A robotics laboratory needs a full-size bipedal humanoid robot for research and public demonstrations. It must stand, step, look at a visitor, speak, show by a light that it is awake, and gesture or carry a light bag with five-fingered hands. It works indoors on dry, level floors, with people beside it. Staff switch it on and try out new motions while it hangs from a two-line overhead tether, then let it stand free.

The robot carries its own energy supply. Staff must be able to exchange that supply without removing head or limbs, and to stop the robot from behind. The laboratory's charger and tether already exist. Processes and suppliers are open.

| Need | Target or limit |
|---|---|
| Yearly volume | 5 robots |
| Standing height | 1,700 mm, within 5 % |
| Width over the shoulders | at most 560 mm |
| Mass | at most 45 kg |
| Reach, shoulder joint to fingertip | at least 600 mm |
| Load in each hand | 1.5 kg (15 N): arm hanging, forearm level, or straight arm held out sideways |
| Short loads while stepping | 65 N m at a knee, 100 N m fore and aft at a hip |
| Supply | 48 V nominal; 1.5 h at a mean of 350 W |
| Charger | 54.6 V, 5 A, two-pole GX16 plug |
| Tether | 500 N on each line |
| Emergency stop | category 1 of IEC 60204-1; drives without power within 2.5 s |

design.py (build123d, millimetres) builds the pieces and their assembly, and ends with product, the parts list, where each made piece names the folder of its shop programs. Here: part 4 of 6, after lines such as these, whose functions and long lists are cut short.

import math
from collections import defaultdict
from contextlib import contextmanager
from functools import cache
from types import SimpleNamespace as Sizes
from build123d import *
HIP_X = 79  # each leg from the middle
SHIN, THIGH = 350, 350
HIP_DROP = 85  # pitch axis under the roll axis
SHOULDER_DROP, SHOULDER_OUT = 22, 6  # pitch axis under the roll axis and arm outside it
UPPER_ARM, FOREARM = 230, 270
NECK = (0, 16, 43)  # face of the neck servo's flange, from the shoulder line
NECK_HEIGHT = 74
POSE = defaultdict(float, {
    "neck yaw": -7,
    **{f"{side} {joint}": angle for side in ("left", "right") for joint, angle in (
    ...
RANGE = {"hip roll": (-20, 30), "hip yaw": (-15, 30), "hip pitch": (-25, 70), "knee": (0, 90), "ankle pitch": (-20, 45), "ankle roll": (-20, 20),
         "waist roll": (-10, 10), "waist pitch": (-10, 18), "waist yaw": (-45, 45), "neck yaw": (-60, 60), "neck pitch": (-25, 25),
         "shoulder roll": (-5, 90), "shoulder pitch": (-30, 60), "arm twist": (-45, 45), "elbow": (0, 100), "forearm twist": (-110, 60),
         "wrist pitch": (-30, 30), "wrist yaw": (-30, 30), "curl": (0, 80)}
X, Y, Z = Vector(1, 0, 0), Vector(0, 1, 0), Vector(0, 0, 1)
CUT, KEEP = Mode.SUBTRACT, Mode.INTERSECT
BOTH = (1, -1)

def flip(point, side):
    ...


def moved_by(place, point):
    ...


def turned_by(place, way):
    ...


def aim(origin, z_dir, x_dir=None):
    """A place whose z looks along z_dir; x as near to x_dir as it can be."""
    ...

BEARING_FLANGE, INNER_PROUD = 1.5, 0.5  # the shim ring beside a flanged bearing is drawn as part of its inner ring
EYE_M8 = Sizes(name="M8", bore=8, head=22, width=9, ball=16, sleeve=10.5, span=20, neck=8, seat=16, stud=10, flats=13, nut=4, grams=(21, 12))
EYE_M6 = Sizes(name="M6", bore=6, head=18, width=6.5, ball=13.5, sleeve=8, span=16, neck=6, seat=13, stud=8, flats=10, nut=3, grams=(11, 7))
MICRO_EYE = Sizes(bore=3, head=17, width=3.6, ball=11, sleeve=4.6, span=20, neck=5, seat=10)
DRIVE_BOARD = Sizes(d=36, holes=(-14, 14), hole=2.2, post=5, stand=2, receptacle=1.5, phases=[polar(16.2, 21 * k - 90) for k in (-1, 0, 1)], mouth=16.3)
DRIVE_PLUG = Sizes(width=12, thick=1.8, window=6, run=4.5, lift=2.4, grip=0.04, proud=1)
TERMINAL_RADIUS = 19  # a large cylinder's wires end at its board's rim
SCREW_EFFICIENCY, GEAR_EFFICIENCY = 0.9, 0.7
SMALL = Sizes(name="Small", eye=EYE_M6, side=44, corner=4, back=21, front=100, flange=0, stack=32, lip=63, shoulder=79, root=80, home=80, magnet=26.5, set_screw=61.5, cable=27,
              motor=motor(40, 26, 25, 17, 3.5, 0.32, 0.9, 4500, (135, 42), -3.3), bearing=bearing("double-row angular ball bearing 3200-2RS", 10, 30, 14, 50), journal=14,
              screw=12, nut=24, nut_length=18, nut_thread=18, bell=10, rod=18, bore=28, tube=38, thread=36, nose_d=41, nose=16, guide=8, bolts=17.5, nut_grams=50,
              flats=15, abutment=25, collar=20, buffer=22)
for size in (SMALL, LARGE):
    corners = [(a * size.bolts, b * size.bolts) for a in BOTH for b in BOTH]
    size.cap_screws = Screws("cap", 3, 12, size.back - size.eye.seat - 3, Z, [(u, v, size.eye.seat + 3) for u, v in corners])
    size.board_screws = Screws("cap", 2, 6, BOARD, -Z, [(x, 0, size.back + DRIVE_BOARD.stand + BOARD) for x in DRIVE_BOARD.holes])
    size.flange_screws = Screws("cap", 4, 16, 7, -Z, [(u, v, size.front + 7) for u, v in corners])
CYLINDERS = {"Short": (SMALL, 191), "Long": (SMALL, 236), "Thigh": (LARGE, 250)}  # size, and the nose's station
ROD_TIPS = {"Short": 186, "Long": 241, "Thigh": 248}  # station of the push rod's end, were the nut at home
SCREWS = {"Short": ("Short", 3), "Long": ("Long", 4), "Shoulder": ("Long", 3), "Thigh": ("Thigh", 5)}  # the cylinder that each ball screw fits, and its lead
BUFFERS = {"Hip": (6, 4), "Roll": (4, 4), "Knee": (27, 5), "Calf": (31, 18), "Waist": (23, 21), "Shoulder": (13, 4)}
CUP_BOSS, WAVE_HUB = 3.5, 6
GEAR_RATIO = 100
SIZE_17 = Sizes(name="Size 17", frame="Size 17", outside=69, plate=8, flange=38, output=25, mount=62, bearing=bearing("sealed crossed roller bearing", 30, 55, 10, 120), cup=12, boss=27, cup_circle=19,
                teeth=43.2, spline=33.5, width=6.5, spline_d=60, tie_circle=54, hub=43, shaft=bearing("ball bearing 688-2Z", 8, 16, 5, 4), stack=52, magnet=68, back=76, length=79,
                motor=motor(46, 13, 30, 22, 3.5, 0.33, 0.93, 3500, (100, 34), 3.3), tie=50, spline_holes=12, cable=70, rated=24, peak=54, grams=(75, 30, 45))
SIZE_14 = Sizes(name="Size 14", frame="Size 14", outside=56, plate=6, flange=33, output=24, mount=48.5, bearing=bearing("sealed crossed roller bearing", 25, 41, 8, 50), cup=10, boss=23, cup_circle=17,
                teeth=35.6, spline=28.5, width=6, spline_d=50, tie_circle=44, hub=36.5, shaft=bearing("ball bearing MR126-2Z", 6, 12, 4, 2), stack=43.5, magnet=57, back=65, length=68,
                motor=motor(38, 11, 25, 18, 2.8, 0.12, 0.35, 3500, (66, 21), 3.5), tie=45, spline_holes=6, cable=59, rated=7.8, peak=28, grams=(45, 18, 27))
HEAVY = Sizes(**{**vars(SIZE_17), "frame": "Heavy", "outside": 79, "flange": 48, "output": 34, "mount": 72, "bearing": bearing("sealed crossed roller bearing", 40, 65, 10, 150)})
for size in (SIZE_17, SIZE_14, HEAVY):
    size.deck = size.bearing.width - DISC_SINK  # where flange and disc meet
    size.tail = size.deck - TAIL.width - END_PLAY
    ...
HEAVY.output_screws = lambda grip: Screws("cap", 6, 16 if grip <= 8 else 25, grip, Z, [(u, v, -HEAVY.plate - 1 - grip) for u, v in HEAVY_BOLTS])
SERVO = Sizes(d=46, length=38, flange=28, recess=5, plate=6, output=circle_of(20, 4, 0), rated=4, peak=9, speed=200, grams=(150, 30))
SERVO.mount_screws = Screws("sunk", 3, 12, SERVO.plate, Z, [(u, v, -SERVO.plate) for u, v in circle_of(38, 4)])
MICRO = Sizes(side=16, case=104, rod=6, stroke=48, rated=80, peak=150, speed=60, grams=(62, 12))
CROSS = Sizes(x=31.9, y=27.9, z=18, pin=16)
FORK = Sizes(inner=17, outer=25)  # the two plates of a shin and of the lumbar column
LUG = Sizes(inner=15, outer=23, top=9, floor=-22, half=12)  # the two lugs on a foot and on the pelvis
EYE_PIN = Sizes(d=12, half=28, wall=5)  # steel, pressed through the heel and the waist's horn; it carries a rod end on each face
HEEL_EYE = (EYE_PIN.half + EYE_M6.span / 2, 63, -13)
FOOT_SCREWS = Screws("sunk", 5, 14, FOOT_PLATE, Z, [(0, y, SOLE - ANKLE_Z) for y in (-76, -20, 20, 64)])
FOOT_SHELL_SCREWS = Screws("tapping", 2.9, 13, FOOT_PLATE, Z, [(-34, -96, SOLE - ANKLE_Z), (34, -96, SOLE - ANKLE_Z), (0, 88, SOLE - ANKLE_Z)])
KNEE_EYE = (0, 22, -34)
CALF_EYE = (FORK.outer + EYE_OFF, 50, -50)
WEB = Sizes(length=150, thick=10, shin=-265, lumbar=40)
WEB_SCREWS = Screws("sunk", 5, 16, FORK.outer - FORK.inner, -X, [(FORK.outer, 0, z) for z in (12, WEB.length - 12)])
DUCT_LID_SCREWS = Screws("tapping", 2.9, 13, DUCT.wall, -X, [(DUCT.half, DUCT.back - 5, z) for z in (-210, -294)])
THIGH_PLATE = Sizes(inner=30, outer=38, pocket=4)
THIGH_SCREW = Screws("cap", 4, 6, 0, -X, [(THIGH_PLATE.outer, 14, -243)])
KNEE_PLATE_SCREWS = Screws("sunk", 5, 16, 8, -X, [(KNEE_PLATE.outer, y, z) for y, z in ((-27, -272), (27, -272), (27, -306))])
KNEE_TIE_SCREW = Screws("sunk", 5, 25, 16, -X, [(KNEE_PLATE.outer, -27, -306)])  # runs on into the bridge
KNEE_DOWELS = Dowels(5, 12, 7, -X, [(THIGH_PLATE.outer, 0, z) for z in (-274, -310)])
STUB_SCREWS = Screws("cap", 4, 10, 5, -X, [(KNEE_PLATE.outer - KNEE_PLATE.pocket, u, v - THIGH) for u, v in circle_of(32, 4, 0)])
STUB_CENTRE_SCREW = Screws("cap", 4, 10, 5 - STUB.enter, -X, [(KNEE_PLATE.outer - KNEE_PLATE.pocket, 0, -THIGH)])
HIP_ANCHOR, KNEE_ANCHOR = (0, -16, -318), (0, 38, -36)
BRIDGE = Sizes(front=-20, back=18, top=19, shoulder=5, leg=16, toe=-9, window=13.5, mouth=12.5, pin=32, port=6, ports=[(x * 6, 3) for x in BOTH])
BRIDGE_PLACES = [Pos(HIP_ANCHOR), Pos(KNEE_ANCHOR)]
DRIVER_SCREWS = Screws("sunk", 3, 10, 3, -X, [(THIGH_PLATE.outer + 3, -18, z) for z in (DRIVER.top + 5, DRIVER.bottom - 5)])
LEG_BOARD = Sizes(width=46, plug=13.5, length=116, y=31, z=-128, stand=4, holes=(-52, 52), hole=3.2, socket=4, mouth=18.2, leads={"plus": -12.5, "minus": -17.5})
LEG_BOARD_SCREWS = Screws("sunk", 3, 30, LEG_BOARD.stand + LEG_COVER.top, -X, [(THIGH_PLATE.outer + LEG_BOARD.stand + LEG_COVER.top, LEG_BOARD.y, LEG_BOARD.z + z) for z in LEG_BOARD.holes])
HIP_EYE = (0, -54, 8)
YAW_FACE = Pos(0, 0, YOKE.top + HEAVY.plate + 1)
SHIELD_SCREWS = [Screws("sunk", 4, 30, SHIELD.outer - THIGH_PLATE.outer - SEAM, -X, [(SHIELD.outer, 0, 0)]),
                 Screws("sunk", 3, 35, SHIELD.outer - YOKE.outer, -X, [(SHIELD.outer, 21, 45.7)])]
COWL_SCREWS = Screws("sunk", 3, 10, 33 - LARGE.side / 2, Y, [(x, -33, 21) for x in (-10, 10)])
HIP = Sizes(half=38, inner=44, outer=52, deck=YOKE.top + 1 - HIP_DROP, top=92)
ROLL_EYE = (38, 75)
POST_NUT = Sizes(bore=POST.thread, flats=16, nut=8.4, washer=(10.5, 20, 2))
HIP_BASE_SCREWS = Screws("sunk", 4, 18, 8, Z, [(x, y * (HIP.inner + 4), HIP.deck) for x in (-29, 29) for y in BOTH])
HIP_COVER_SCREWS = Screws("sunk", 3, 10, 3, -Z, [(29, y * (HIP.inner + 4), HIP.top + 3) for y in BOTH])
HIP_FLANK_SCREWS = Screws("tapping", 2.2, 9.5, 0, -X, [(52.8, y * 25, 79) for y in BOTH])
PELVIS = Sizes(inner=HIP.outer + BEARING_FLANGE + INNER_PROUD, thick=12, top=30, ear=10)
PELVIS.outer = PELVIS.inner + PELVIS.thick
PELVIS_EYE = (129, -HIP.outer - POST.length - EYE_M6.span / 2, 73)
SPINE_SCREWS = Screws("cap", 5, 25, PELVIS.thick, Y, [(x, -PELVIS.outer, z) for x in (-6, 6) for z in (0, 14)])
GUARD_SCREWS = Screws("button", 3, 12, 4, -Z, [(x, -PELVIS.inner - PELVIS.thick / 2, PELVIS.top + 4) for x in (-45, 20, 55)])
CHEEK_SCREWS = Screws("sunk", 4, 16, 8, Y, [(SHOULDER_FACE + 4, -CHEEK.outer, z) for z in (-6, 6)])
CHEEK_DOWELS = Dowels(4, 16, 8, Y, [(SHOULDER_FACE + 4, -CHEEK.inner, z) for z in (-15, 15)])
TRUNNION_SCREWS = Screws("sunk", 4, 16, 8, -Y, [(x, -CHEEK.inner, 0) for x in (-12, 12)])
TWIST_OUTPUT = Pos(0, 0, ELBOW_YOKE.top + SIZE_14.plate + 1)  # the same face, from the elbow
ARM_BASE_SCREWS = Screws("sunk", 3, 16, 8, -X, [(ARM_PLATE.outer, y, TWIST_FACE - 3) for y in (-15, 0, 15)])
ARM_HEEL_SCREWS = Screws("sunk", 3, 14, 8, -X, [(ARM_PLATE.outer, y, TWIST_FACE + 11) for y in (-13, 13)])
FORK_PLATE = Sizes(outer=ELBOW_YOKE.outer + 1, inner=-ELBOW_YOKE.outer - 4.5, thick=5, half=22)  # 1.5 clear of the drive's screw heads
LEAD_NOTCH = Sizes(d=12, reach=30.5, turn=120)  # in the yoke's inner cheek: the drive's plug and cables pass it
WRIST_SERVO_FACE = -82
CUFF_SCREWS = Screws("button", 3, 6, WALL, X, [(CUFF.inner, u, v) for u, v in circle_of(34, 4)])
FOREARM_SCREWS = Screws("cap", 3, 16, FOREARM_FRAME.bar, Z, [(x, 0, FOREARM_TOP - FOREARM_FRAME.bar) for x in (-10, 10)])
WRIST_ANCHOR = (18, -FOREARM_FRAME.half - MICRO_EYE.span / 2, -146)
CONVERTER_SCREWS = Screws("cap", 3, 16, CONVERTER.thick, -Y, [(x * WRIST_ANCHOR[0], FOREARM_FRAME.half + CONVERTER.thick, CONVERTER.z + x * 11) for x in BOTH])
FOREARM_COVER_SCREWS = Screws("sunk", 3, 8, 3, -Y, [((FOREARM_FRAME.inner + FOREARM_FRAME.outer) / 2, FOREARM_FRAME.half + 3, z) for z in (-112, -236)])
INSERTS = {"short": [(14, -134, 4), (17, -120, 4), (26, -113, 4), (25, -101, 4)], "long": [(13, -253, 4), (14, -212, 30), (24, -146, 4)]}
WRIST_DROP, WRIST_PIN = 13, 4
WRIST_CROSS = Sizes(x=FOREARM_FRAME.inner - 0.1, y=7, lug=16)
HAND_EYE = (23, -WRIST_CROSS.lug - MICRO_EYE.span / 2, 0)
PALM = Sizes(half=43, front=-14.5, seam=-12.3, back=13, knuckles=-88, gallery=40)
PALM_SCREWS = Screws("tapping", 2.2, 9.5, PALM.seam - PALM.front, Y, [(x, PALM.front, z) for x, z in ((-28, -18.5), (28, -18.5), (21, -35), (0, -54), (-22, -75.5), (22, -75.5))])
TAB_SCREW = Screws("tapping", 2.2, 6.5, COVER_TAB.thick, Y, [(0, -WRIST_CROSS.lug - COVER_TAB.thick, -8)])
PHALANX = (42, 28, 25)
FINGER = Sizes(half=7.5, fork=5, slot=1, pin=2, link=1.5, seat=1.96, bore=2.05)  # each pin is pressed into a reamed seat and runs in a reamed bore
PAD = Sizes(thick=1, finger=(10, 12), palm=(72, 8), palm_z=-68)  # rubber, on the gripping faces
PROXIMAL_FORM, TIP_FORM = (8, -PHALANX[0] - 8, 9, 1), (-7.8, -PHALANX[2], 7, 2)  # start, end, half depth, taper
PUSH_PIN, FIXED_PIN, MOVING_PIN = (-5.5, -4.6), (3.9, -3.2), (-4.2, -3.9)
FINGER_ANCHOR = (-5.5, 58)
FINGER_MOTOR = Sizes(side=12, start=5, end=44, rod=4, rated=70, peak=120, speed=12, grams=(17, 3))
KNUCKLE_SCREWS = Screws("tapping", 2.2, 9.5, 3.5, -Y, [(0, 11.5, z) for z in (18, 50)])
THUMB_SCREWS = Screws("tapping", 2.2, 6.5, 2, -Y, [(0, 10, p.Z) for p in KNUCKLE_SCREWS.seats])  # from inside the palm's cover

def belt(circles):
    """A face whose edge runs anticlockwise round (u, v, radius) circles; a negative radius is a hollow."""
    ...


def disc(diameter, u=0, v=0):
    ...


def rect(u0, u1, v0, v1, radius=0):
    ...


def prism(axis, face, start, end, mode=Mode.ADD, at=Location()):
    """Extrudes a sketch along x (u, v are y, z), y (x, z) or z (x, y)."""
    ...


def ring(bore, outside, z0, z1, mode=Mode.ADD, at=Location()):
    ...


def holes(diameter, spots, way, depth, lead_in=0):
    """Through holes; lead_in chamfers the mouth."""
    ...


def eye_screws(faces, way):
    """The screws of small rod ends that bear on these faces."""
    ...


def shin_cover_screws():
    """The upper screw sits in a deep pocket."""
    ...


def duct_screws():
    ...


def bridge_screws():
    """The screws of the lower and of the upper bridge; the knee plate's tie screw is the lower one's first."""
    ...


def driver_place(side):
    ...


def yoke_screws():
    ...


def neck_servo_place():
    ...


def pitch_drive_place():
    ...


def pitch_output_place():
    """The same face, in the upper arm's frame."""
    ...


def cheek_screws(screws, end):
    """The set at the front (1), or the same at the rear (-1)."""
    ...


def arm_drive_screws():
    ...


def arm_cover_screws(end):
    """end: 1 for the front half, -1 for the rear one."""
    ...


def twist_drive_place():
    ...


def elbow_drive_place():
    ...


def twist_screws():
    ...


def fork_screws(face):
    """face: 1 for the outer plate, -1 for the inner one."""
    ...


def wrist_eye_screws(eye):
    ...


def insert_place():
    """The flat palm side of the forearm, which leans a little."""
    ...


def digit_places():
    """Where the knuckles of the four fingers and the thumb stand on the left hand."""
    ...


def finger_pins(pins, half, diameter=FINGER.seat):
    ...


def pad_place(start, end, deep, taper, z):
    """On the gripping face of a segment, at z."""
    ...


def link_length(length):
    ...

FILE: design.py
def make_finger_link(length):
    """Lies along -z from its upper pin."""
    span = link_length(length)
    with BuildPart() as link:
        prism("x", belt([(0, 0, 2), (0, -span, 2)]), -FINGER.link / 2, FINGER.link / 2)
        finger_pins([(0, 0), (0, -span)], FINGER.half, FINGER.bore)
    return link.part


def make_finger_case():
    """z runs from the rear eye to the rod; the eye's pin lies along y."""
    m = FINGER_MOTOR
    with BuildPart() as case:
        prism("z", rect(-5.5, 5.5, -m.side / 2, m.side / 2, 2), m.start, m.end)
        prism("y", belt([(0, 0, 2.6), (0, m.start + 1, 2.6)]), -2, 2)
        holes(FINGER.bore, [(0, -2, 0)], Y, 4)
        ring(0, m.rod + 0.06, m.end - 28, m.end, CUT)
    return case.part


def make_finger_rod():
    m = FINGER_MOTOR
    with BuildPart() as rod:
        prism("y", disc(4.6), -FINGER.fork + 0.2, FINGER.fork - 0.2)
        ring(0, m.rod, -35, -1.6)
        holes(FINGER.bore, [(0, -FINGER.fork, 0)], Y, 2 * FINGER.fork)
    return rod.part


# ================================================================ Controls on the back, to their data sheets

EMERGENCY_STOP_D = 22  # threaded body in the hole
EMERGENCY_STOP_COLLAR = 29.5  # collar diameter
EMERGENCY_STOP_COLLAR_H = 11  # collar height
EMERGENCY_STOP_HEAD = 40  # mushroom head diameter
EMERGENCY_STOP_HEAD_H = 19  # head height
EMERGENCY_STOP_RISE = 39  # head's top above the panel, without a key
EMERGENCY_STOP_TRAVEL = 5  # travel to the latch
EMERGENCY_STOP_KEY_D = 0  # lock barrel in the head, 0 for twist release
EMERGENCY_STOP_PANEL = 2  # panel thickness that it is drawn for
EMERGENCY_STOP_MAX_PANEL = 5  # thickest panel
EMERGENCY_STOP_NUT = 29  # fixing ring diameter
EMERGENCY_STOP_NUT_H = 6  # fixing ring height
EMERGENCY_STOP_DEEP = 47  # depth behind the panel's front, without solder tabs
EMERGENCY_STOP_BLOCK_W = 10  # width of one contact block
EMERGENCY_STOP_BLOCK_L = 38  # length of the contact blocks
EMERGENCY_STOP_BLOCKS = 1  # contact blocks side by side
EMERGENCY_STOP_SCREW = 5.5  # head of a terminal screw, turned from behind (0: solder tabs)
EMERGENCY_STOP_TERM_W = 0  # solder tab's width (0: screw terminals)
EMERGENCY_STOP_TERM_T = 0  # solder tab's thickness
EMERGENCY_STOP_TERM_L = 0  # solder tab's length


def make_emergency_stop_body():
    with BuildPart() as body:
        Cylinder(EMERGENCY_STOP_COLLAR / 2, EMERGENCY_STOP_COLLAR_H, align=(Align.CENTER, Align.CENTER, Align.MIN))
        fillet(body.edges().group_by(Axis.Z)[-1], 1.2)
        Cylinder(EMERGENCY_STOP_D / 2, EMERGENCY_STOP_MAX_PANEL + EMERGENCY_STOP_NUT_H + 2, rotation=(180, 0, 0), align=(Align.CENTER, Align.CENTER, Align.MIN))
        with Locations((0, 0, EMERGENCY_STOP_COLLAR_H)):
            Cylinder(0.41 * EMERGENCY_STOP_D + 0.15, 2 * EMERGENCY_STOP_TRAVEL + 2, mode=Mode.SUBTRACT)  # the head's stem slides here
    return body.part


def make_emergency_stop_head():
    with BuildPart() as head:
        with Locations((0, 0, EMERGENCY_STOP_RISE - EMERGENCY_STOP_HEAD_H / 2)):
            Cylinder(EMERGENCY_STOP_HEAD / 2, EMERGENCY_STOP_HEAD_H)
        fillet(head.edges().group_by(Axis.Z)[-1], 0.5 * EMERGENCY_STOP_HEAD_H)
        fillet(head.edges().group_by(Axis.Z)[0], 1.5)
        with Locations((0, 0, EMERGENCY_STOP_COLLAR_H - 0.8)):
            Cylinder(0.41 * EMERGENCY_STOP_D, EMERGENCY_STOP_RISE - EMERGENCY_STOP_COLLAR_H - 2, align=(Align.CENTER, Align.CENTER, Align.MIN))
        if EMERGENCY_STOP_KEY_D:
            with Locations((0, 0, EMERGENCY_STOP_RISE - 1)):
                Cylinder(EMERGENCY_STOP_KEY_D / 2, 5, align=(Align.CENTER, Align.CENTER, Align.MIN))
            with Locations((0, 0, EMERGENCY_STOP_RISE + 4)):
                Box(2, 0.55 * EMERGENCY_STOP_KEY_D, 6, mode=Mode.SUBTRACT)  # keyway
        else:
            with BuildSketch(Plane.XY.offset(EMERGENCY_STOP_RISE)):  # arrows that show the way to turn
                for a in (0, 120, 240):
                    SlotArc(CenterArc((0, 0), 0.19 * EMERGENCY_STOP_HEAD, a, 60), 0.035 * EMERGENCY_STOP_HEAD)
                    with Locations(Location((0.19 * EMERGENCY_STOP_HEAD * math.cos(math.radians(a)), 0.19 * EMERGENCY_STOP_HEAD * math.sin(math.radians(a)), 0), (0, 0, a + 30))):
                        RegularPolygon(0.07 * EMERGENCY_STOP_HEAD, 3)
            extrude(amount=-0.7, mode=Mode.SUBTRACT)
    return head.part


def make_emergency_stop_nut():
    with BuildPart() as nut:
        with Locations((0, 0, -EMERGENCY_STOP_PANEL - EMERGENCY_STOP_NUT_H / 2)):
            Cylinder(EMERGENCY_STOP_NUT / 2, EMERGENCY_STOP_NUT_H)
            with PolarLocations(EMERGENCY_STOP_NUT / 2, 12):
                Cylinder(0.05 * EMERGENCY_STOP_NUT, EMERGENCY_STOP_NUT_H, mode=Mode.SUBTRACT)
            Cylinder(EMERGENCY_STOP_D / 2, EMERGENCY_STOP_NUT_H, mode=Mode.SUBTRACT)
    return nut.part


def make_emergency_stop_contacts():
    top = -EMERGENCY_STOP_MAX_PANEL - EMERGENCY_STOP_NUT_H - 2
    with BuildPart() as contacts:
        with Locations((0, 0, top - 3)):
            Box(EMERGENCY_STOP_COLLAR, EMERGENCY_STOP_COLLAR, 6)  # coupling on the body's end
        fillet(contacts.edges().filter_by(Axis.Z), 2)
        with Locations((0, 0, (top - 6 - EMERGENCY_STOP_DEEP) / 2)):
            with GridLocations(EMERGENCY_STOP_BLOCK_W, 0, EMERGENCY_STOP_BLOCKS, 1):
                Box(EMERGENCY_STOP_BLOCK_W - 0.3, EMERGENCY_STOP_BLOCK_L, EMERGENCY_STOP_DEEP + top - 6)
        if EMERGENCY_STOP_SCREW:
            with GridLocations(EMERGENCY_STOP_BLOCK_W, EMERGENCY_STOP_BLOCK_L, EMERGENCY_STOP_BLOCKS, 2):
                with Locations((0, 0, 8 - EMERGENCY_STOP_DEEP)):
                    Box(4.5, 12, 4.5, mode=Mode.SUBTRACT)  # the wire goes in at the block's end
            with GridLocations(EMERGENCY_STOP_BLOCK_W, EMERGENCY_STOP_BLOCK_L - 10, EMERGENCY_STOP_BLOCKS, 2):
                with Locations((0, 0, -EMERGENCY_STOP_DEEP)):
                    Cylinder(EMERGENCY_STOP_SCREW / 2 + 0.5, 6, mode=Mode.SUBTRACT)
                with Locations((0, 0, 2.2 - EMERGENCY_STOP_DEEP)):
                    Cylinder(EMERGENCY_STOP_SCREW / 2, 2.4)  # terminal screw, sunk
                with Locations((0, 0, 1 - EMERGENCY_STOP_DEEP)):
                    Box(EMERGENCY_STOP_SCREW, 1, 1.6, mode=Mode.SUBTRACT)
        else:
            with Locations((0, 0, -EMERGENCY_STOP_DEEP - EMERGENCY_STOP_TERM_L / 2)):
                with GridLocations(EMERGENCY_STOP_BLOCK_W, EMERGENCY_STOP_BLOCK_L - 1.6 * EMERGENCY_STOP_TERM_W, EMERGENCY_STOP_BLOCKS, 2):
                    Box(EMERGENCY_STOP_TERM_W, EMERGENCY_STOP_TERM_T, EMERGENCY_STOP_TERM_L)
    return contacts.part


CIRCULAR_GX_RING = 2  # pins on the circle
CIRCULAR_GX_MID = 0  # pins in the middle, 0 or 1
CIRCULAR_GX_PC = 7.6  # pins' circle
CIRCULAR_GX_PIND = 2  # pin diameter
CIRCULAR_GX_THREAD = 16  # thread, pitch 1 mm
CIRCULAR_GX_FRONT = 11.5  # from the panel's back to the front end
CIRCULAR_GX_FLANGE = 19  # flange diameter
CIRCULAR_GX_FT = 2.5  # flange thickness
CIRCULAR_GX_REAR = 16  # diameter behind the flange
CIRCULAR_GX_BACK = 7.5  # from the panel's back to the insert's end
CIRCULAR_GX_CUP = 4.5  # length of the solder cups
CIRCULAR_GX_L = 23.5  # length overall
CIRCULAR_GX_INSIDE = 13.2  # bore for the plug
CIRCULAR_GX_NUT = 18  # nut across flats
CIRCULAR_GX_NUTT = 2  # nut thickness


def make_circular_gx_shell():
    with BuildPart() as shell:
        with BuildSketch(Plane.XY.offset(-CIRCULAR_GX_BACK)):
            Circle(CIRCULAR_GX_REAR / 2)
        extrude(amount=CIRCULAR_GX_BACK)
        with BuildSketch(Plane.XY.offset(-CIRCULAR_GX_FT)):
            Circle(CIRCULAR_GX_FLANGE / 2)
        extrude(amount=CIRCULAR_GX_FT)
        with BuildSketch():
            Circle(CIRCULAR_GX_THREAD / 2)
        extrude(amount=CIRCULAR_GX_FRONT)
        chamfer(shell.faces().sort_by(Axis.Z)[-1].edges(), 0.4)
        Cylinder(CIRCULAR_GX_INSIDE / 2, 3 * CIRCULAR_GX_L, mode=Mode.SUBTRACT)
        with Locations((0, CIRCULAR_GX_INSIDE / 2, 0)):  # the slot for the plug's key
            Box(2.2, 1.2, CIRCULAR_GX_FRONT + 1, align=(Align.CENTER, Align.CENTER, Align.MIN), mode=Mode.SUBTRACT)
    return shell.part


def make_circular_gx_insert():
    with BuildPart() as insert:
        with Locations((0, 0, -CIRCULAR_GX_BACK)):
            Cylinder(CIRCULAR_GX_INSIDE / 2 - 0.03, CIRCULAR_GX_BACK + 1, align=(Align.CENTER, Align.CENTER, Align.MIN))
        with PolarLocations(CIRCULAR_GX_PC / 2, CIRCULAR_GX_RING, start_angle=90 + 180 / CIRCULAR_GX_RING):
            Cylinder(CIRCULAR_GX_PIND / 2 + 0.03, 3 * CIRCULAR_GX_L, mode=Mode.SUBTRACT)
        if CIRCULAR_GX_MID:
            Cylinder(CIRCULAR_GX_PIND / 2 + 0.03, 3 * CIRCULAR_GX_L, mode=Mode.SUBTRACT)
    return insert.part


def make_circular_gx_pins():
    with BuildPart() as pins:
        with BuildSketch(Plane.XY.offset(-CIRCULAR_GX_BACK - CIRCULAR_GX_CUP)) as ends:
            with PolarLocations(CIRCULAR_GX_PC / 2, CIRCULAR_GX_RING, start_angle=90 + 180 / CIRCULAR_GX_RING):
                Circle(CIRCULAR_GX_PIND / 2)
            if CIRCULAR_GX_MID:
                Circle(CIRCULAR_GX_PIND / 2)
        extrude(amount=CIRCULAR_GX_L - 2)
        chamfer(pins.faces().group_by(Axis.Z)[-1].edges(), 0.2 * CIRCULAR_GX_PIND)
        with BuildSketch(Plane.XY.offset(-CIRCULAR_GX_BACK - CIRCULAR_GX_CUP)):  # hollow ends for the solder
            with PolarLocations(CIRCULAR_GX_PC / 2, CIRCULAR_GX_RING, start_angle=90 + 180 / CIRCULAR_GX_RING):
                Circle(0.32 * CIRCULAR_GX_PIND)
            if CIRCULAR_GX_MID:
                Circle(0.32 * CIRCULAR_GX_PIND)
        extrude(amount=CIRCULAR_GX_CUP - 0.5, mode=Mode.SUBTRACT)
    return pins.part


def make_circular_gx_nut():
    with BuildPart() as nut:
        with BuildSketch(Plane.XY.offset(2)):
            RegularPolygon(CIRCULAR_GX_NUT / 2, 6, major_radius=False)
            Circle(CIRCULAR_GX_THREAD / 2 + 0.04, mode=Mode.SUBTRACT)
        extrude(amount=CIRCULAR_GX_NUTT)
    return nut.part


# ================================================================ Putting it together

PLACES, BODIES = defaultdict(list), defaultdict(list)
JOINS, JOINTS, LOOPS, COUPLES, STOPS, DRIVES, CABLES, TOOLS = [], [], [], [], [], [], [], []
PORTS = {}
STEPS = [[]]
SIDES = {1: "left", -1: "right"}
DIGITS = ("little", "ring", "middle", "index", "thumb")


def listed(vector):
    return list(vector)

class Link:
    """A body that moves as one, with the frame that its pieces are placed in."""

    def __init__(self, name, frame):
        self.name, self.frame = name, frame

    def __mul__(self, place):
        return Link(self.name, self.frame * place)

    def point(self, *p):
        return moved_by(self.frame, p[0] if len(p) == 1 else p)

    def way(self, direction):
        return turned_by(self.frame, direction)

    def hinged(self, name, at, axis, limits=None, angle=0, joint=None):
        """The next link, on a hinge of this one; it is drawn turned by angle."""
        JOINTS.append({"name": joint or name, "type": "hinge", "on": self.name, "moves": name, "at": listed(self.point(at)), "axis": listed(self.way(axis)),
                       **({"range": [limits[0] - angle, limits[1] - angle]} if limits else {})})
        return Link(name, self.frame * Pos(Vector(at)) * Location((0, 0, 0), Vector(axis), angle))

    def jointed(self, name, joint, at, axis, side=0):
        """The next link, on one of the robot's axes."""
        prefix = f"{SIDES[side]} " if side else ""
        return self.hinged(prefix + name, at, axis, RANGE[joint], POSE[prefix + joint], prefix + joint)


def copy(piece, link):
    PLACES[piece].append(link.frame)
    name = f"{piece}-{len(PLACES[piece])}"
    BODIES[link.name].append(name)
    return name


def step(names, *moves):
    """Puts copies or a group in; moves lead from their place outward."""
    entry = {"put": [names] if isinstance(names, str) else list(names)}
    if len(moves) == 1:
        entry.update({"from": listed(moves[0].normalized()), "travel": round(moves[0].length)})
    elif moves:
        entry["path"] = [listed(move) for move in moves]
    STEPS[-1].append(entry)
    return names


def put(piece, link, *moves, **joins):
    """One copy in one step. moves are in the link's frame; joins name a copy for each kind of join."""
    name = step(copy(piece, link), *(link.way(move) for move in moves))
    for kind, others in joins.items():
        JOINS.extend([name, other, kind] for other in ([others] if isinstance(others, str) else others))
    return name


@contextmanager
def group(name):
    """What is put inside is built aside first."""
    STEPS.append([])
    yield "@" + name
    steps = STEPS.pop()
    STEPS[-1].append({"group": name, "steps": steps})


def screw(screws, link, deep=2):
    """deep: how far the heads lie under the outside."""
    names = [copy(screws.name, link * aim(p, -screws.way)) for p in screws.seats]
    return step(names, link.way(-screws.way * (screws.length + deep)))


def press_dowels(dowels, link, holder):
    names = step([copy(dowels.name, link * aim(p + dowels.way * dowels.deep, -dowels.way)) for p in dowels.spots], link.way(-dowels.way * (dowels.length + 2)))
    JOINS.extend([name, holder, "press"] for name in names)


def fit_bearing(name, outer, inner, move, seat=None, hold="press"):
    """Both rings at the frame of outer; inner is the link that turns with the inner ring. Without a seat, the outer ring is clamped or shut in."""
    rings = [copy(f"{name} outer ring", outer), copy(f"{name} inner ring", Link(inner.name, outer.frame))]
    step(rings, outer.way(move))
    if seat:
        JOINS.append([rings[0], seat, hold])
    return rings


def port(link, point, way, depth=0, across=None):
    """Where a cable enters a piece: z looks outward, and the terminal lies depth inside."""
    return Sizes(link=link * aim(point, way, across), depth=depth)


def eye_links(name, base, base_eye, base_axis, tip, tip_eye, tip_axis, planar):
    """Barrel and rod of a cylinder between two eyes, with its joints and the loop that it closes."""
    start, end = base.point(base_eye), tip.point(tip_eye)
    along = (end - start).normalized()
    barrel = Link(f"{name} barrel", aim(start, along, base.way(base_axis).cross(along)))
    rod = Link(f"{name} rod", aim(end, along, barrel.way(X)))
    JOINTS.append({"name": f"{name} pivot", "type": "hinge" if planar else "ball", "on": base.name, "moves": barrel.name, "at": listed(start),
                   "axis": listed(base.way(base_axis) if planar else along)})
    JOINTS.append({"name": f"{name} stroke", "type": "slide", "on": barrel.name, "moves": rod.name, "at": listed(end), "axis": listed(along)})
    LOOPS.append({"between": [rod.name, tip.name], "at": listed(end), "axis": listed(tip.way(tip_axis)), **({} if planar else {"type": "ball"})})
    balls = [link * aim(eye, Vector(axis).cross(Y if axis == X else X), Vector(axis).cross(Vector(axis).cross(Y if axis == X else X)))
             for link, eye, axis in ((base, base_eye, base_axis), (tip, tip_eye, tip_axis))]
    return barrel, rod, balls, (end - start).length


def cylinder(name, thread, base, base_eye, base_axis, tip, tip_eye, tip_axis, buffers, planar=True, turned=0):
    """Builds a ball-screw cylinder aside, between an eye on base and one on tip."""
    kind, lead = SCREWS[thread]
    (c, nose), (rear, front) = CYLINDERS[kind], BUFFERS[buffers]
    barrel, rod, balls, length = eye_links(name, base, base_eye, base_axis, tip, tip_eye, tip_axis, planar)
    out = length - ROD_TIPS[kind] - c.eye.seat
    stroke = JOINTS[-1]["range"] = [round(rear - out, 2), round(nose - c.guide - c.home - c.nut_length - c.bell - front - out, 2)]
    eyes = [barrel * Rot(180, 0, 0), Link(rod.name, aim(rod.point(0, 0, 0), rod.way(Z), tip.way(tip_axis).cross(rod.way(Z))))]
    barrel = barrel * Rot(0, 0, turned)
    rotor = barrel.hinged(f"{name} rotor", (0, 0, c.stack), Z, joint=f"{name} motor") * Pos(0, 0, -c.stack)
    nut_place = Link(rod.name, barrel.frame * Pos(0, 0, c.home + out))
    with group(f"{name} cylinder") as whole:
        housing = put(f"{c.name} motor housing", barrel)
        stator = put(f"{c.name} stator", barrel * Pos(0, 0, c.stack), -Z * 70, glue=housing)
        with group(f"{name} spindle") as spindle:
            ball_screw, nut = step([copy(f"{thread} ball screw", rotor), copy(f"{thread} ball nut", nut_place)])
            pad = put(f"{buffers} rear buffer", rotor * Pos(0, 0, c.home), -Z * 90, glue=ball_screw)
            put(f"{c.name} screw collar", rotor * Pos(0, 0, c.shoulder), -Z * 55)
            fit_bearing(f"{c.name} thrust bearing", barrel * Pos(0, 0, c.shoulder - c.bearing.width), rotor, -Z * 60)
            hub = put(f"{c.name} rotor hub", rotor, -Z * 40)
            put("Set screw M3x5", rotor * aim((c.bearing.bore / 2 + 5, 0, c.set_screw), X), Z * 10)
            put("Encoder magnet", rotor * Pos(0, 0, c.magnet), -Z * 5, glue=hub)
        step(spindle, barrel.way(Z * 90))
        magnets = put(f"{c.name} rotor", rotor * Pos(0, 0, c.stack), -Z * 70, glue=hub)
        if c.flange:
            put("Large cylinder flange", barrel, Z * 150)
            screw(c.flange_screws, barrel)
        else:
            put("Thrust ring", barrel * Pos(0, 0, c.shoulder), Z * (nose - c.shoulder))
        push_rod = put(f"{kind} push rod", nut_place, Z * (nose - c.home))
        front_pad = put(f"{buffers} front buffer", nut_place * Pos(0, 0, c.nut_length + c.bell), Z * (nose - c.home), glue=push_rod)
        tube = put(f"{kind} cylinder tube", barrel, Z * (length - c.root))
        if c.flange and name.endswith("hip"):
            put("Cable wrap", barrel * Pos(0, 0, c.front + c.flange + 22), Z * 170, glue=tube)
        nose_cap = put(f"{c.name} nose cap", barrel * Pos(0, 0, nose), Z * (out + 35))
        put("Lock pin", barrel * aim((0, -c.nose_d / 2, nose - (c.nose + c.guide) / 2), Y), -Z * 8, press=tube)
        STOPS.extend({"joint": f"{name} stroke", "at": at, "between": pair} for at, pair in zip(stroke, ([nut, pad], [front_pad, nose_cap])))
        if c.flange:
            put("Grommet 3", barrel * aim((0, c.side / 2, c.cable), Y), Z * 8, glue=housing)
        with group(f"{name} cap") as cap:
            put(f"{c.name} cylinder cap", barrel)
            put("Drive board" if c is SMALL else "Encoder board", barrel * Pos(0, 0, c.back + DRIVE_BOARD.stand), Z * 5)
            screw(c.board_screws, barrel)
        step(cap, barrel.way(-Z * 20))
        screw(c.cap_screws, barrel)
        if not c.flange:
            put("Small drive plug", barrel * Pos(0, 0, c.cable), Y * 10, press=housing)
        for eye, ball, which in zip(eyes, balls, ("rear", "front")):
            with group(f"{name} {which} eye") as rod_end:
                step([copy(f"Rod end {c.eye.name}", eye), copy(f"Rod end ball {c.eye.name}", ball)])
                put(f"Thin nut {c.eye.name}", eye * Pos(0, 0, -c.eye.seat), -Z * 15)
            step(rod_end, eye.way(Z * 15))
    COUPLES.append({"follows": f"{name} motor", "drive": f"{name} stroke", "ratio": -360 / lead, "between": [ball_screw, nut], "unit": True})
    wall = c.side / 2 - 2 if c.flange else c.side / 2 + DRIVE_PLUG.proud
    PORTS[name] = port(barrel, (0, wall, c.cable), Y, wall - TERMINAL_RADIUS if c.flange else 0)
    force = math.tau * SCREW_EFFICIENCY / lead  # kN for each N m of the motor
    return Sizes(group=whole, barrel=barrel, by=[stator, magnets], rated=force * c.motor.rated, peak=force * c.motor.peak, speed=c.motor.rpm * lead / 60)


def lever_drive(joint, unit, count=1, **more):
    """Rates a joint that count cylinders work, at the lever that they have in the drawn pose."""
    hinge = next(j for j in JOINTS if j["name"] == joint)
    lever = abs((unit.barrel.point(0, 0, 0) - Vector(hinge["at"])).cross(unit.barrel.way(Z)).dot(Vector(hinge["axis"])))
    DRIVES.append({"joint": joint, "by": unit.by, "rated": round(count * unit.rated * lever, 1), "peak": round(count * unit.peak * lever, 1),
                   "speed": round(math.degrees(unit.speed / lever)), "brake": False, **more})


def joint_drive(joint, g, fixed, moving):
    """Builds a strain-wave joint aside. fixed stands at its mounting face, z toward the motor; moving is the link that it turns."""
    hinge = next(j for j in JOINTS if j["name"] == joint)
    sense = Vector(hinge["axis"]).dot(fixed.way(Z))
    rotor = fixed.hinged(f"{joint} rotor", (0, 0, g.stack), Z * sense, joint=f"{joint} motor") * Pos(0, 0, -g.stack)
    with group(f"{joint} drive") as whole:
        put(f"{g.frame} gear housing", fixed)
        with group(f"{joint} output") as output:
            flange = put(f"{g.frame} output flange", moving)
            press_dowels(g.output_dowels, moving, flange)
            press_dowels(g.cup_dowels, moving, flange)
            fit_bearing(f"{g.frame} output bearing", fixed, moving, Z * 20)
        step(output, fixed.way(-Z * 20))
        tail = fit_bearing("Tail bearing", moving * Pos(0, 0, g.tail), rotor, Z * 40)
        put(f"{g.frame} bearing disc", moving, Z * 40)
        cup = put(f"{g.name} flexspline", moving, Z * 35)
        screw(g.cup_screws, moving)
        put(f"{g.name} circular spline", fixed, Z * 12)
        with group(f"{joint} motor") as motor_group:
            housing = put(f"{g.name} motor housing", fixed)
            stator = put(f"{g.name} stator", fixed * Pos(0, 0, g.stack), Z * 35, glue=housing)
            rings = fit_bearing(f"{g.name} shaft bearing", fixed * Pos(0, 0, g.hub), rotor, Z * 35, housing, "glue")
            shaft = put(f"{g.name} rotor shaft", rotor, Z * 75, press=[rings[1], tail[1]])
            magnets = put(f"{g.name} rotor", rotor * Pos(0, 0, g.stack), Z * 30, glue=shaft)
            put("Encoder magnet", rotor * Pos(0, 0, g.magnet), Z * 15, glue=shaft)
            wave = put(f"{g.name} wave generator", rotor, -Z * 45, glue=shaft)
            put("Set screw M3x5", rotor * aim((g.shaft.bore / 2 + 5, 0, g.spline - WAVE_HUB / 2), X), Z * 10)
        step(motor_group, fixed.way(Z * 40))
        with group(f"{joint} cap") as cap:
            put(f"{g.name} motor cap", fixed)
            put("Drive board", fixed * Pos(0, 0, g.back - DRIVE_BOARD.stand) * Rot(0, 180, 0), Z * 5)
            screw(g.board_screws, fixed)
        step(cap, fixed.way(Z * 12))
        screw(g.tie_screws, fixed)
        put(f"{g.name} drive plug", fixed * Pos(0, 0, g.cable) * Rot(0, 180, 0), Y * 16, press=housing)
    PORTS[joint] = port(fixed, (0, g.spline_d / 2 + DRIVE_PLUG.proud, g.cable), Y)
    COUPLES.append({"follows": f"{joint} motor", "drive": joint, "ratio": -GEAR_RATIO, "between": [wave, cup], "unit": True})
    rated, peak = (round(min(limit, torque * GEAR_RATIO * GEAR_EFFICIENCY), 1) for limit, torque in ((g.rated, g.motor.rated), (g.peak, g.motor.peak)))
    DRIVES.append({"joint": joint, "by": [stator, magnets], "rated": rated, "peak": peak, "speed": round(6 * g.motor.rpm / GEAR_RATIO), "brake": False})
    return whole


def eye_bolt(link, eye, way):
    """The M6 screw through a small rod end."""
    screw(eye_screws([Vector(eye) + way * (EYE_M6.span / 2)], way), link)


def eye_washer(link, eye, way):
    put("Washer M6", link * aim(Vector(eye) + way * (EYE_M6.span / 2), way), -Z * 30)


def eye_pin(link, eye, holder):
    put("Eye pin", link * aim((0, *eye[1:]), X), Z * (2 * EYE_PIN.half), press=holder)


def bushed_cross(name, link):
    with group(name) as whole:
        cross = put("Cross", link)
        for way, half in ((X, CROSS.x), (-X, CROSS.x), (Y, CROSS.y), (-Y, CROSS.y)):
            put("Cross bush", link * aim(way * (half / 2), -way), -Z * 10, press=cross)
    return whole


def cross_pins(link, way, outer, holders):
    for side, holder in zip(BOTH, holders):
        put("Dowel 8x16", link * aim(way * (side * outer), -way * side), -Z * 18, press=holder)


def large_eye_pin(link, eye, holders, way):
    """A dowel through two cheeks, two spacers and a large rod end."""
    step([copy("Knee spacer", link * aim(Vector(eye) + X * (side * EYE_M8.span / 2), X * side)) for side in BOTH], link.way(way * 40))
    put("Dowel 8x50", link * aim(Vector(eye) - X * FORK.outer, X), -Z * 60, press=holders)


def build_shin(name, thigh, shin, cross, foot):
    """Shin, foot and the two calf cylinders."""
    plates = [put("Shin plate left", shin)]
    put("Web", shin * Pos(0, 0, WEB.shin), -X * 20)
    plates.append(put("Shin plate right", shin, -X * 20))
    for side, plate in zip(BOTH, plates):
        screw(WEB_SCREWS.mirrored(side), shin * Pos(0, 0, WEB.shin))
        fit_bearing("Pivot bearing", shin * aim((side * (FORK.outer + BEARING_FLANGE), 0, 0), -X * side), thigh, -Z * 12, plate)
    with group(f"{name} foot") as whole:
        plate = put("Foot plate", foot)
        mount = put("Ankle block", foot, Z * 20)
        screw(FOOT_SCREWS, foot)
        eye_pin(foot, HEEL_EYE, mount)
        step(bushed_cross(f"{name} ankle cross", cross), foot.way(Z * 30))
        cross_pins(foot, Y, LUG.outer, [mount, mount])
        put("Foot shell", foot, Z * 70)
        screw(FOOT_SHELL_SCREWS, foot)
        put("Sole", foot, -Z * 10, glue=plate)
    step(whole, shin.way(-Z * 50))
    cross_pins(shin * Pos(0, 0, -SHIN), X, FORK.outer, plates)
    with group(f"{name} calf duct") as duct:
        put("Calf duct", shin)
        put("Calf duct lid", shin, X * 10)
        screw(DUCT_LID_SCREWS, shin)
    step(duct, shin.way(Y * 30))
    screw(duct_screws(), shin)
    units = []
    for side in BOTH:
        units.append(cylinder(f"{name} calf {SIDES[side]}", "Long", shin, flip(CALF_EYE, side), X, foot, flip(HEEL_EYE, side), X, planar=False, turned=90 + 90 * side, buffers="Calf"))
        eye_washer(shin, flip(CALF_EYE, side), -X * side)
        step(units[-1].group, shin.way(Y * 80))
        eye_bolt(shin, flip(CALF_EYE, side), -X * side)
        eye_bolt(foot, flip(HEEL_EYE, side), -X * side)
    lever_drive(f"{name} ankle pitch", units[0], 2)
    lever_drive(f"{name} ankle roll", units[1], 2, **{"with": f"{name} ankle pitch"})
    put("Shin cover", shin, -Y * 70)
    screw(shin_cover_screws(), shin)
    return plates


def build_hip(name, outward, yoke):
    """The housing that rolls, its yaw drive, and the yoke under it."""
    seat = outward * Pos(0, 0, HIP.deck + 8) * Rot(0, 0, 120)  # its cables leave toward the spine
    with group(f"{name} hip") as whole:
        put("Hip base", outward)
        step(joint_drive(f"{name} hip yaw", HEAVY, seat, yoke * YAW_FACE), seat.way(Z * 20))
        screw(HEAVY.mount_screws, seat)
        for end in BOTH:
            plate = put("Hip plate", outward * Pos(0, end * (HIP.inner + 4), 0), Y * (20 * end))
            put("Dowel 12x20", outward * aim((0, end * HIP.inner, 0), Y * end), Z * 12, press=plate)
        screw(HIP_BASE_SCREWS, outward)
        put("Eye post", outward * aim((ROLL_EYE[0], HIP.outer, ROLL_EYE[1]), Y), Z * 25)
        behind = outward * aim((ROLL_EYE[0], HIP.inner, ROLL_EYE[1]), -Y)
        put("Washer M10", behind, Z * 16)
        put("Nut M10", behind * Pos(0, 0, POST_NUT.washer[2]), Z * 16)
        put("Hip cover", outward, Vector(30, 0, 130))
        screw(HIP_COVER_SCREWS, outward)
        screw(HIP_FLANK_SCREWS, outward)
        cheeks = put("Hip yoke", yoke, -Z * 20)
        screw(yoke_screws(), yoke)
        put("Hip axle", yoke * aim((0, 0, 0), X), Z * 80, press=cheeks)
    return whole, cheeks


def close_thigh(side, thigh, yoke):
    with group(f"{thigh.name} plate {SIDES[side]}") as whole:
        plate = put(f"Thigh plate {SIDES[side]}", thigh)
        fit_bearing("Pivot bearing", thigh * aim((side * (THIGH_PLATE.inner - BEARING_FLANGE), 0, 0), X * side), yoke, -Z * 12, plate)
        press_dowels(KNEE_DOWELS.mirrored(side), thigh, plate)
        put("Servo driver", thigh * driver_place(side), Z * 10)
        screw(DRIVER_SCREWS.mirrored(side), thigh)
        screw(THIGH_SCREW.mirrored(side), thigh)
        posts = [aim(flip(p, side) - X * (side * LEG_BOARD_SCREWS.grip), X * side, Y) for p in LEG_BOARD_SCREWS.seats]
        step([copy("Board spacer", thigh * post) for post in posts], thigh.way(X * (10 * side)))
        board = thigh * posts[0] * Pos(0, side * (LEG_BOARD.z - LEG_BOARD_SCREWS.seats[0].Z), LEG_BOARD.stand)
        put("Leg board", board, Z * 10)
        put("Leg board cover", board, Z * 30)  # once the driver's leads are plugged in
        screw(LEG_BOARD_SCREWS.mirrored(side), thigh)
    step(whole, thigh.way(X * (30 * side)))


def build_leg(side, pelvis):
    name = SIDES[side]
    hip = pelvis.jointed("hip housing", "hip roll", (side * HIP_X, 0, 0), -Y * side, side)
    yoke = hip.jointed("hip yoke", "hip yaw", (0, 0, -HIP_DROP), Z * side, side)
    thigh = yoke.jointed("thigh", "hip pitch", (0, 0, 0), -X, side)
    shin = thigh.jointed("shin", "knee", (0, 0, -THIGH), X, side)
    cross = shin.jointed("ankle cross", "ankle pitch", (0, 0, -SHIN), -X, side)
    foot = cross.jointed("foot", "ankle roll", (0, 0, 0), -Y * side, side)
    outward = hip * Rot(0, 0, 90 - 90 * side)
    with group(f"{name} leg") as whole:
        shin_plates = build_shin(name, thigh, shin, cross, foot)
        knee_unit = cylinder(f"{name} knee", "Thigh", thigh, KNEE_ANCHOR, X, shin, KNEE_EYE, X, turned=90, buffers="Knee")
        step(knee_unit.group, knee_unit.barrel.way(-Z * 50))
        large_eye_pin(shin, KNEE_EYE, shin_plates, Z)
        bridge = put("Thigh bridge", thigh * BRIDGE_PLACES[1], Z * 40)
        put("Dowel 8x32", thigh * aim(Vector(KNEE_ANCHOR) - X * (BRIDGE.pin / 2), X), -Z * 30, press=bridge)
        close_thigh(1, thigh, yoke)
        screw(bridge_screws()[1], thigh)
        hip_group, cheeks = build_hip(name, outward, yoke)
        step(hip_group, thigh.way(-X * 20), hip.way(Z * 80))
        with group(f"{name} hip cylinder on its bridge") as hip_cylinder:
            hip_unit = cylinder(f"{name} hip", "Thigh", yoke, HIP_EYE, X, thigh, HIP_ANCHOR, X, turned=-90, buffers="Hip")
            step(hip_unit.group)
            bridge = put("Thigh bridge", thigh * BRIDGE_PLACES[0], -Z * 60)
            put("Dowel 8x32", thigh * aim(Vector(HIP_ANCHOR) - X * (BRIDGE.pin / 2), X), -Z * 30, press=bridge)
        step(hip_cylinder, thigh.way(-Y * 90))
        screw(bridge_screws()[0], thigh)
        large_eye_pin(yoke, HIP_EYE, cheeks, -Y)
        close_thigh(-1, thigh, yoke)
        for screws in bridge_screws():
            screw(screws.mirrored(), thigh)
        for face in BOTH:
            outer = thigh * Rot(0, 0, 90 - 90 * face)
            with group(f"{name} knee plate {SIDES[face]}") as knee_plate:
                put("Knee plate", outer)
                put("Knee stub", outer * aim((0, 0, -THIGH), X), -Z * 10)
                screw(STUB_SCREWS, outer)
                screw(STUB_CENTRE_SCREW, outer)
            step(knee_plate, outer.way(X * 30))
            screw(KNEE_PLATE_SCREWS.mirrored(face), thigh)
            screw(KNEE_TIE_SCREW.mirrored(face), thigh)
            put(f"Hip shield {SIDES[face]}", yoke, X * (40 * face))
            for screws in SHIELD_SCREWS:
                screw(screws.mirrored(face), yoke)
        put("Hip cowl", hip_unit.barrel, -Y * 40)
        screw(COWL_SCREWS, hip_unit.barrel)
    lever_drive(f"{name} knee", knee_unit)
    lever_drive(f"{name} hip pitch", hip_unit)
    return Sizes(group=whole, hip=hip, yoke=yoke, thigh=thigh, shin=shin)


def pelvis_plate(end, pelvis, hips):
    """end: 1 at the front, -1 at the rear."""
    face = pelvis * Rot(0, 0, 90 - 90 * end)
    with group(f"pelvis plate {'front' if end > 0 else 'rear'}") as whole:
        plate = put("Pelvis plate", face)
        for side in BOTH:
            fit_bearing("Pivot bearing", face * aim((side * end * HIP_X, BEARING_FLANGE - PELVIS.inner, 0), -Y), hips[side], -Z * 12, plate)
    step(whole, face.way(-Y * 20))
    screw(SPINE_SCREWS, face)


def build_pelvis(pelvis):
    hips = {side: Link(f"{SIDES[side]} hip housing", None) for side in BOTH}
    pelvis_plate(-1, pelvis, hips)
    legs = {}
    for side in BOTH:
        legs[side] = build_leg(side, pelvis)
        step(legs[side].group, pelvis.way(-Y * 15), pelvis.way(X * (150 * side)))
    pelvis_plate(1, pelvis, hips)
    for end in BOTH:
        turn_round = Rot(0, 0, 90 - 90 * end)
        face, hip = pelvis * turn_round, legs[-end].hip * turn_round
        put("Pelvis guard", face, -Y * 30)
        screw(GUARD_SCREWS, face)
        hip_eye = (-ROLL_EYE[0], PELVIS_EYE[1], ROLL_EYE[1])
        unit = cylinder(f"{SIDES[-end]} hip roll", "Short", face, PELVIS_EYE, Y, hip, hip_eye, Y, turned=90, buffers="Roll")  # its plug looks down
        eye_washer(face, PELVIS_EYE, Y)
        step(unit.group, face.way(-Y * 40))
        eye_bolt(face, PELVIS_EYE, Y)
        eye_bolt(hip, hip_eye, Y)
        lever_drive(f"{SIDES[-end]} hip roll", unit)
    return legs


def servo(joint, fixed, moving):
    """A bought servo; fixed stands at its mounting face, z into its case."""
    parts = step([copy("Servo case", fixed), copy("Servo output", moving)], fixed.way(Z * 20))
    screw(SERVO.mount_screws, fixed)
    DRIVES.append({"joint": joint, "by": parts, "rated": SERVO.rated, "peak": SERVO.peak, "speed": SERVO.speed, "brake": False})


def micro_cylinder(name, base, base_eye, tip, tip_eye, axis, way, planar):
    """A bought servo cylinder with a ball in each eye."""
    barrel, rod, balls, length = eye_links(name, base, base_eye, axis, tip, tip_eye, axis, planar)
    out = length - MICRO.case - MICRO_EYE.seat
    JOINTS[-1]["range"] = [round(-out, 2), round(MICRO.stroke - out, 2)]
    parts = [copy("Micro cylinder case", barrel), copy("Micro cylinder rod", rod)]
    step([*parts, *(copy("Micro cylinder ball", ball) for ball in balls)], base.way(way * 30))
    return Sizes(by=parts, barrel=barrel, rated=MICRO.rated / 1000, peak=MICRO.peak / 1000, speed=MICRO.speed)


def eye_bushes(screws, link, holder):
    for p in screws.seats:
        put("Eye bush", link * aim(p + screws.way * screws.grip, screws.way), -Z * 10, glue=holder)


def follower_angle(angle, length):
    """How far a link turns the next segment when the segment of that length is curled by angle."""
    fixed = moved_by(Rot(angle, 0, 0), (0, *FIXED_PIN)) + Z * length
    arm = math.hypot(*MOVING_PIN)
    swing = math.acos((fixed.length ** 2 + arm ** 2 - link_length(length) ** 2) / (2 * fixed.length * arm))
    return math.degrees(math.atan2(MOVING_PIN[1], MOVING_PIN[0]) % math.tau - math.atan2(fixed.Z, fixed.Y) - swing)


def finger_pin(link, pin, length, holder):
    put(f"Dowel 2x{length}", link * aim((-length / 2, *pin), X), -Z * 16, press=holder)


def build_digit(name, hand, segments):
    """Two or three segments, curled together by one cylinder and crossed links."""
    angle = POSE[f"{name} curl"]
    bones, links = [hand, hand.hinged(f"{name} proximal", (0, 0, 0), -X, RANGE["curl"], angle, f"{name} curl")], []
    for k, word in enumerate(("middle", "tip")[3 - segments:]):
        angle = follower_angle(angle, PHALANX[k])
        bones.append(bones[-1].hinged(f"{name} {word}", (0, 0, -PHALANX[k]), -X, None, angle))
        pin = (0, FIXED_PIN[0], FIXED_PIN[1] - k * PHALANX[0])
        start, end = bones[k].point(pin), bones[-1].point(0, *MOVING_PIN)
        link = bones[k].hinged(f"{name} link {k + 1}", pin, X)
        links.append(Link(link.name, aim(start, start - end, hand.way(X))))
        LOOPS.append({"between": [link.name, bones[-1].name], "at": listed(end), "axis": listed(hand.way(X))})
    proximal = bones[1]
    barrel, rod, _, _ = eye_links(name, hand, (0, *FINGER_ANCHOR), X, proximal, (0, *PUSH_PIN), X, True)
    JOINTS[-1]["range"] = [-10.5, 0.5]
    with group(name) as whole:
        last = put("Fingertip", bones[-1])
        put("Finger pad", bones[-1] * pad_place(*TIP_FORM, -16.5), Z * 5, glue=last)
        if segments == 3:
            put("Short finger link", links[1], Z * 10)
            finger_pin(bones[3], MOVING_PIN, 8, last)
            last = put("Middle phalanx", bones[2], Z * 40)
            finger_pin(bones[2], (0, -PHALANX[1]), 14, last)
        put("Long finger link", links[0], Z * 10)
        finger_pin(bones[2], MOVING_PIN, 8, last)
        last = put("Proximal phalanx", proximal, Z * 55)
        put("Finger pad", proximal * pad_place(*PROXIMAL_FORM, -22), Z * 5, glue=last)
        finger_pin(proximal, (0, -PHALANX[0]), 14, last)
        if segments == 3:
            finger_pin(proximal, (FIXED_PIN[0], FIXED_PIN[1] - PHALANX[0]), 14, last)
        knuckle = put("Knuckle", hand, Z * 20)
        finger_pin(hand, FIXED_PIN, 8, knuckle)
        finger_pin(hand, (0, 0), 14, knuckle)
        parts = step([copy("Finger cylinder case", barrel), copy("Finger cylinder rod", rod)], hand.way(-Y * 20))
        finger_pin(hand, FINGER_ANCHOR, 10, knuckle)
        finger_pin(proximal, PUSH_PIN, 14, last)
    step(whole, hand.way(-Z * 70))
    screw(KNUCKLE_SCREWS if segments == 3 else THUMB_SCREWS, hand, 10)
    lever_drive(f"{name} curl", Sizes(by=parts, barrel=barrel, rated=FINGER_MOTOR.rated / 1000, peak=FINGER_MOTOR.peak / 1000, speed=FINGER_MOTOR.speed))
    return barrel


def build_hand(side, hand):
    name = SIDES[side]
    roots = {digit: hand * aim(flip(place.position, side), flip(turned_by(place, Z), side), flip(turned_by(place, X), side) * side) for digit, place in zip(DIGITS, digit_places())}
    with group(f"{name} hand") as whole:
        palm = put(f"Palm {name}", hand)
        eye_bushes(wrist_eye_screws(HAND_EYE), hand, palm)
        barrels = [build_digit(f"{name} {digit}", roots[digit], 3) for digit in reversed(DIGITS[:-1])]
        with group(f"{name} palm cover") as lid:
            cover = put(f"Palm cover {name}", hand)
            put("Palm pad", hand * aim((0, PALM.front, PAD.palm_z), -Y), Z * 5, glue=cover)
            barrels.insert(0, build_digit(f"{name} thumb", roots["thumb"], 2))
        step(lid, hand.way(-Y * 30))
        screw(PALM_SCREWS.mirrored(side), hand, 20)
        screw(TAB_SCREW, hand)
    TOOLS.append({"on": palm, "at": listed(hand.point(0, -30, PALM.knuckles + 10)), "payload_kg": 1.5})
    return whole, palm, barrels


def build_forearm(side, forearm, cross, hand):
    name = SIDES[side]
    frame = put("Forearm frame", forearm, -Z * 20)
    screw(FOREARM_SCREWS, forearm)
    put("Hand converter", forearm, Y * 10)
    screw(CONVERTER_SCREWS, forearm)
    with group(f"{name} wrist") as wrist:
        hand_group, palm, fingers = build_hand(side, hand)
        step(hand_group)
        put("Wrist cross", cross, Z * 20)
        put("Dowel 4x32", hand * aim((0, -WRIST_CROSS.lug, 0), Y), -Z * 30, glue=palm)
    step(wrist, forearm.way(-Z * 30))
    put("Dowel 4x40", forearm * aim((-20, 0, -FOREARM), X), -Z * 45, press=frame)
    units = [micro_cylinder(f"{name} wrist {SIDES[k]}", forearm, flip(WRIST_ANCHOR, k), hand, flip(HAND_EYE, k), Y, -Y, False) for k in BOTH]
    screw(wrist_eye_screws(WRIST_ANCHOR), forearm)
    screw(wrist_eye_screws(HAND_EYE), hand)
    lever_drive(f"{name} wrist pitch", units[0], 2)
    lever_drive(f"{name} wrist yaw", units[1], 2, **{"with": f"{name} wrist pitch"})
    halves = []
    for k in BOTH:
        halves.append(put(f"Forearm cover {SIDES[k]}", forearm, X * (50 * k)))
        screw(FOREARM_COVER_SCREWS.mirrored(k), forearm)
    for kind in INSERTS:
        put(f"Forearm insert {kind}", forearm * insert_place(), -Y * 10, glue=halves[0])  # to one half only, so that the halves part
    return units, fingers

def build_arm(side, shoulder):
    name, outward = SIDES[side], Rot(0, 0, 90 - 90 * side)
    arm = shoulder.jointed("upper arm", "shoulder pitch", (side * SHOULDER_OUT, 0, -SHOULDER_DROP), -X, side)
    elbow = arm.jointed("elbow yoke", "arm twist", (0, 0, -UPPER_ARM), Z * side, side)
    fork = elbow.jointed("elbow fork", "elbow", (0, 0, 0), -X, side)
    forearm = fork.jointed("forearm", "forearm twist", (0, 0, 0), Z * side, side)
    cross = forearm.jointed("wrist cross", "wrist pitch", (0, 0, -FOREARM), -X, side)
    hand = cross.jointed("hand", "wrist yaw", (0, 0, -WRIST_DROP), -Y * side, side)
    s, a, e, f = (link * outward for link in (shoulder, arm, elbow, fork))
    with group(f"{name} arm") as whole:
        plate = put("Shoulder plate", s)
        for end in BOTH:
            press_dowels(cheek_screws(CHEEK_DOWELS, end), s, plate)
        seat = s * pitch_drive_place() * Rot(0, 0, -60 * side)  # its cables leave toward the rear
        step(joint_drive(f"{name} shoulder pitch", SIZE_17, seat, a * pitch_output_place()), s.way(-X * 20))
        screw(SIZE_17.mount_screws, seat)
        for end in BOTH:
            with group(f"{name} shoulder cheek {'ab'[end < 0]}") as cheek:
                put(f"Shoulder cheek {'A' if end > 0 else 'B'}", s)
                put("Trunnion", s * aim((0, 0, 0), -Y * end), Z * 10)
                screw(cheek_screws(TRUNNION_SCREWS, end), s)
            step(cheek, s.way(-Y * (20 * end)))
            screw(cheek_screws(CHEEK_SCREWS, end), s)
        put("Arm plate", a, X * 20)
        screw(arm_drive_screws(), a)
        with group(f"{name} elbow") as lower:
            put("Arm base", a)
            seat = a * twist_drive_place()
            step(joint_drive(f"{name} arm twist", SIZE_14, seat, e * TWIST_OUTPUT), a.way(Z * 20))
            screw(SIZE_14.mount_screws, seat)
            yoke = put("Elbow yoke", e, -Z * 20)
            screw(twist_screws(), e)
            turned = Rot(0, 0, LEAD_NOTCH.turn * side)  # its cables leave toward the window
            step(joint_drive(f"{name} elbow", SIZE_14, e * elbow_drive_place() * turned, f * elbow_drive_place()), e.way(-X * 85))
            screw(SIZE_14.mount_screws, e * elbow_drive_place())
            put("Elbow hub", e * aim((0, 0, 0), -X) * turned, Z * 15, press=yoke)
            put("Outer fork plate", f, X * 20)
            screw(SIZE_14.output_screws(FORK_PLATE.thick), f * elbow_drive_place())
            with group(f"{name} forearm servo") as base:
                put("Fork base", f)
                servo(f"{name} forearm twist", f * Pos(0, 0, WRIST_SERVO_FACE), forearm * Pos(0, 0, WRIST_SERVO_FACE))
            step(base, f.way(-Z * 60))
            screw(fork_screws(1), f)
            with group(f"{name} inner fork plate") as inner:
                plate = put("Inner fork plate", f)
                put("Elbow bush", f * aim((FORK_PLATE.inner, 0, 0), -X), -Z * 10, press=plate)
            step(inner, f.way(-X * 20))
            screw(fork_screws(-1), f)
        step(lower, a.way(-Z * 90))
        screw(ARM_BASE_SCREWS, a)
        screw(ARM_HEEL_SCREWS, a)
        put(f"Elbow cuff {name}", fork, -Z * 140)
        screw(CUFF_SCREWS.mirrored(side), fork)
        wrists, fingers = build_forearm(side, forearm, cross, hand)
        for end, half in ((1, "front"), (-1, "rear")):
            put(f"Arm cover {name} {half}", arm, -Y * (60 * end))
            screw(arm_cover_screws(end).mirrored(side), arm)
    return Sizes(group=whole, shoulder=shoulder, arm=arm, elbow=elbow, fork=fork, forearm=forearm, hand=hand, wrists=wrists, fingers=fingers)


def build_head(chest):
    neck = chest.jointed("neck", "neck yaw", NECK, Z)
    head = neck.jointed("head", "neck pitch", (0, 0, NECK_HEIGHT), X)
    with group("neck deck") as deck:
        put("Neck deck", chest)
        servo("neck yaw", chest * neck_servo_place(), neck * aim((0, 0, -SERVO.plate - 1), -Z))
    step(deck, chest.way(Z * 60))
    return neck, head
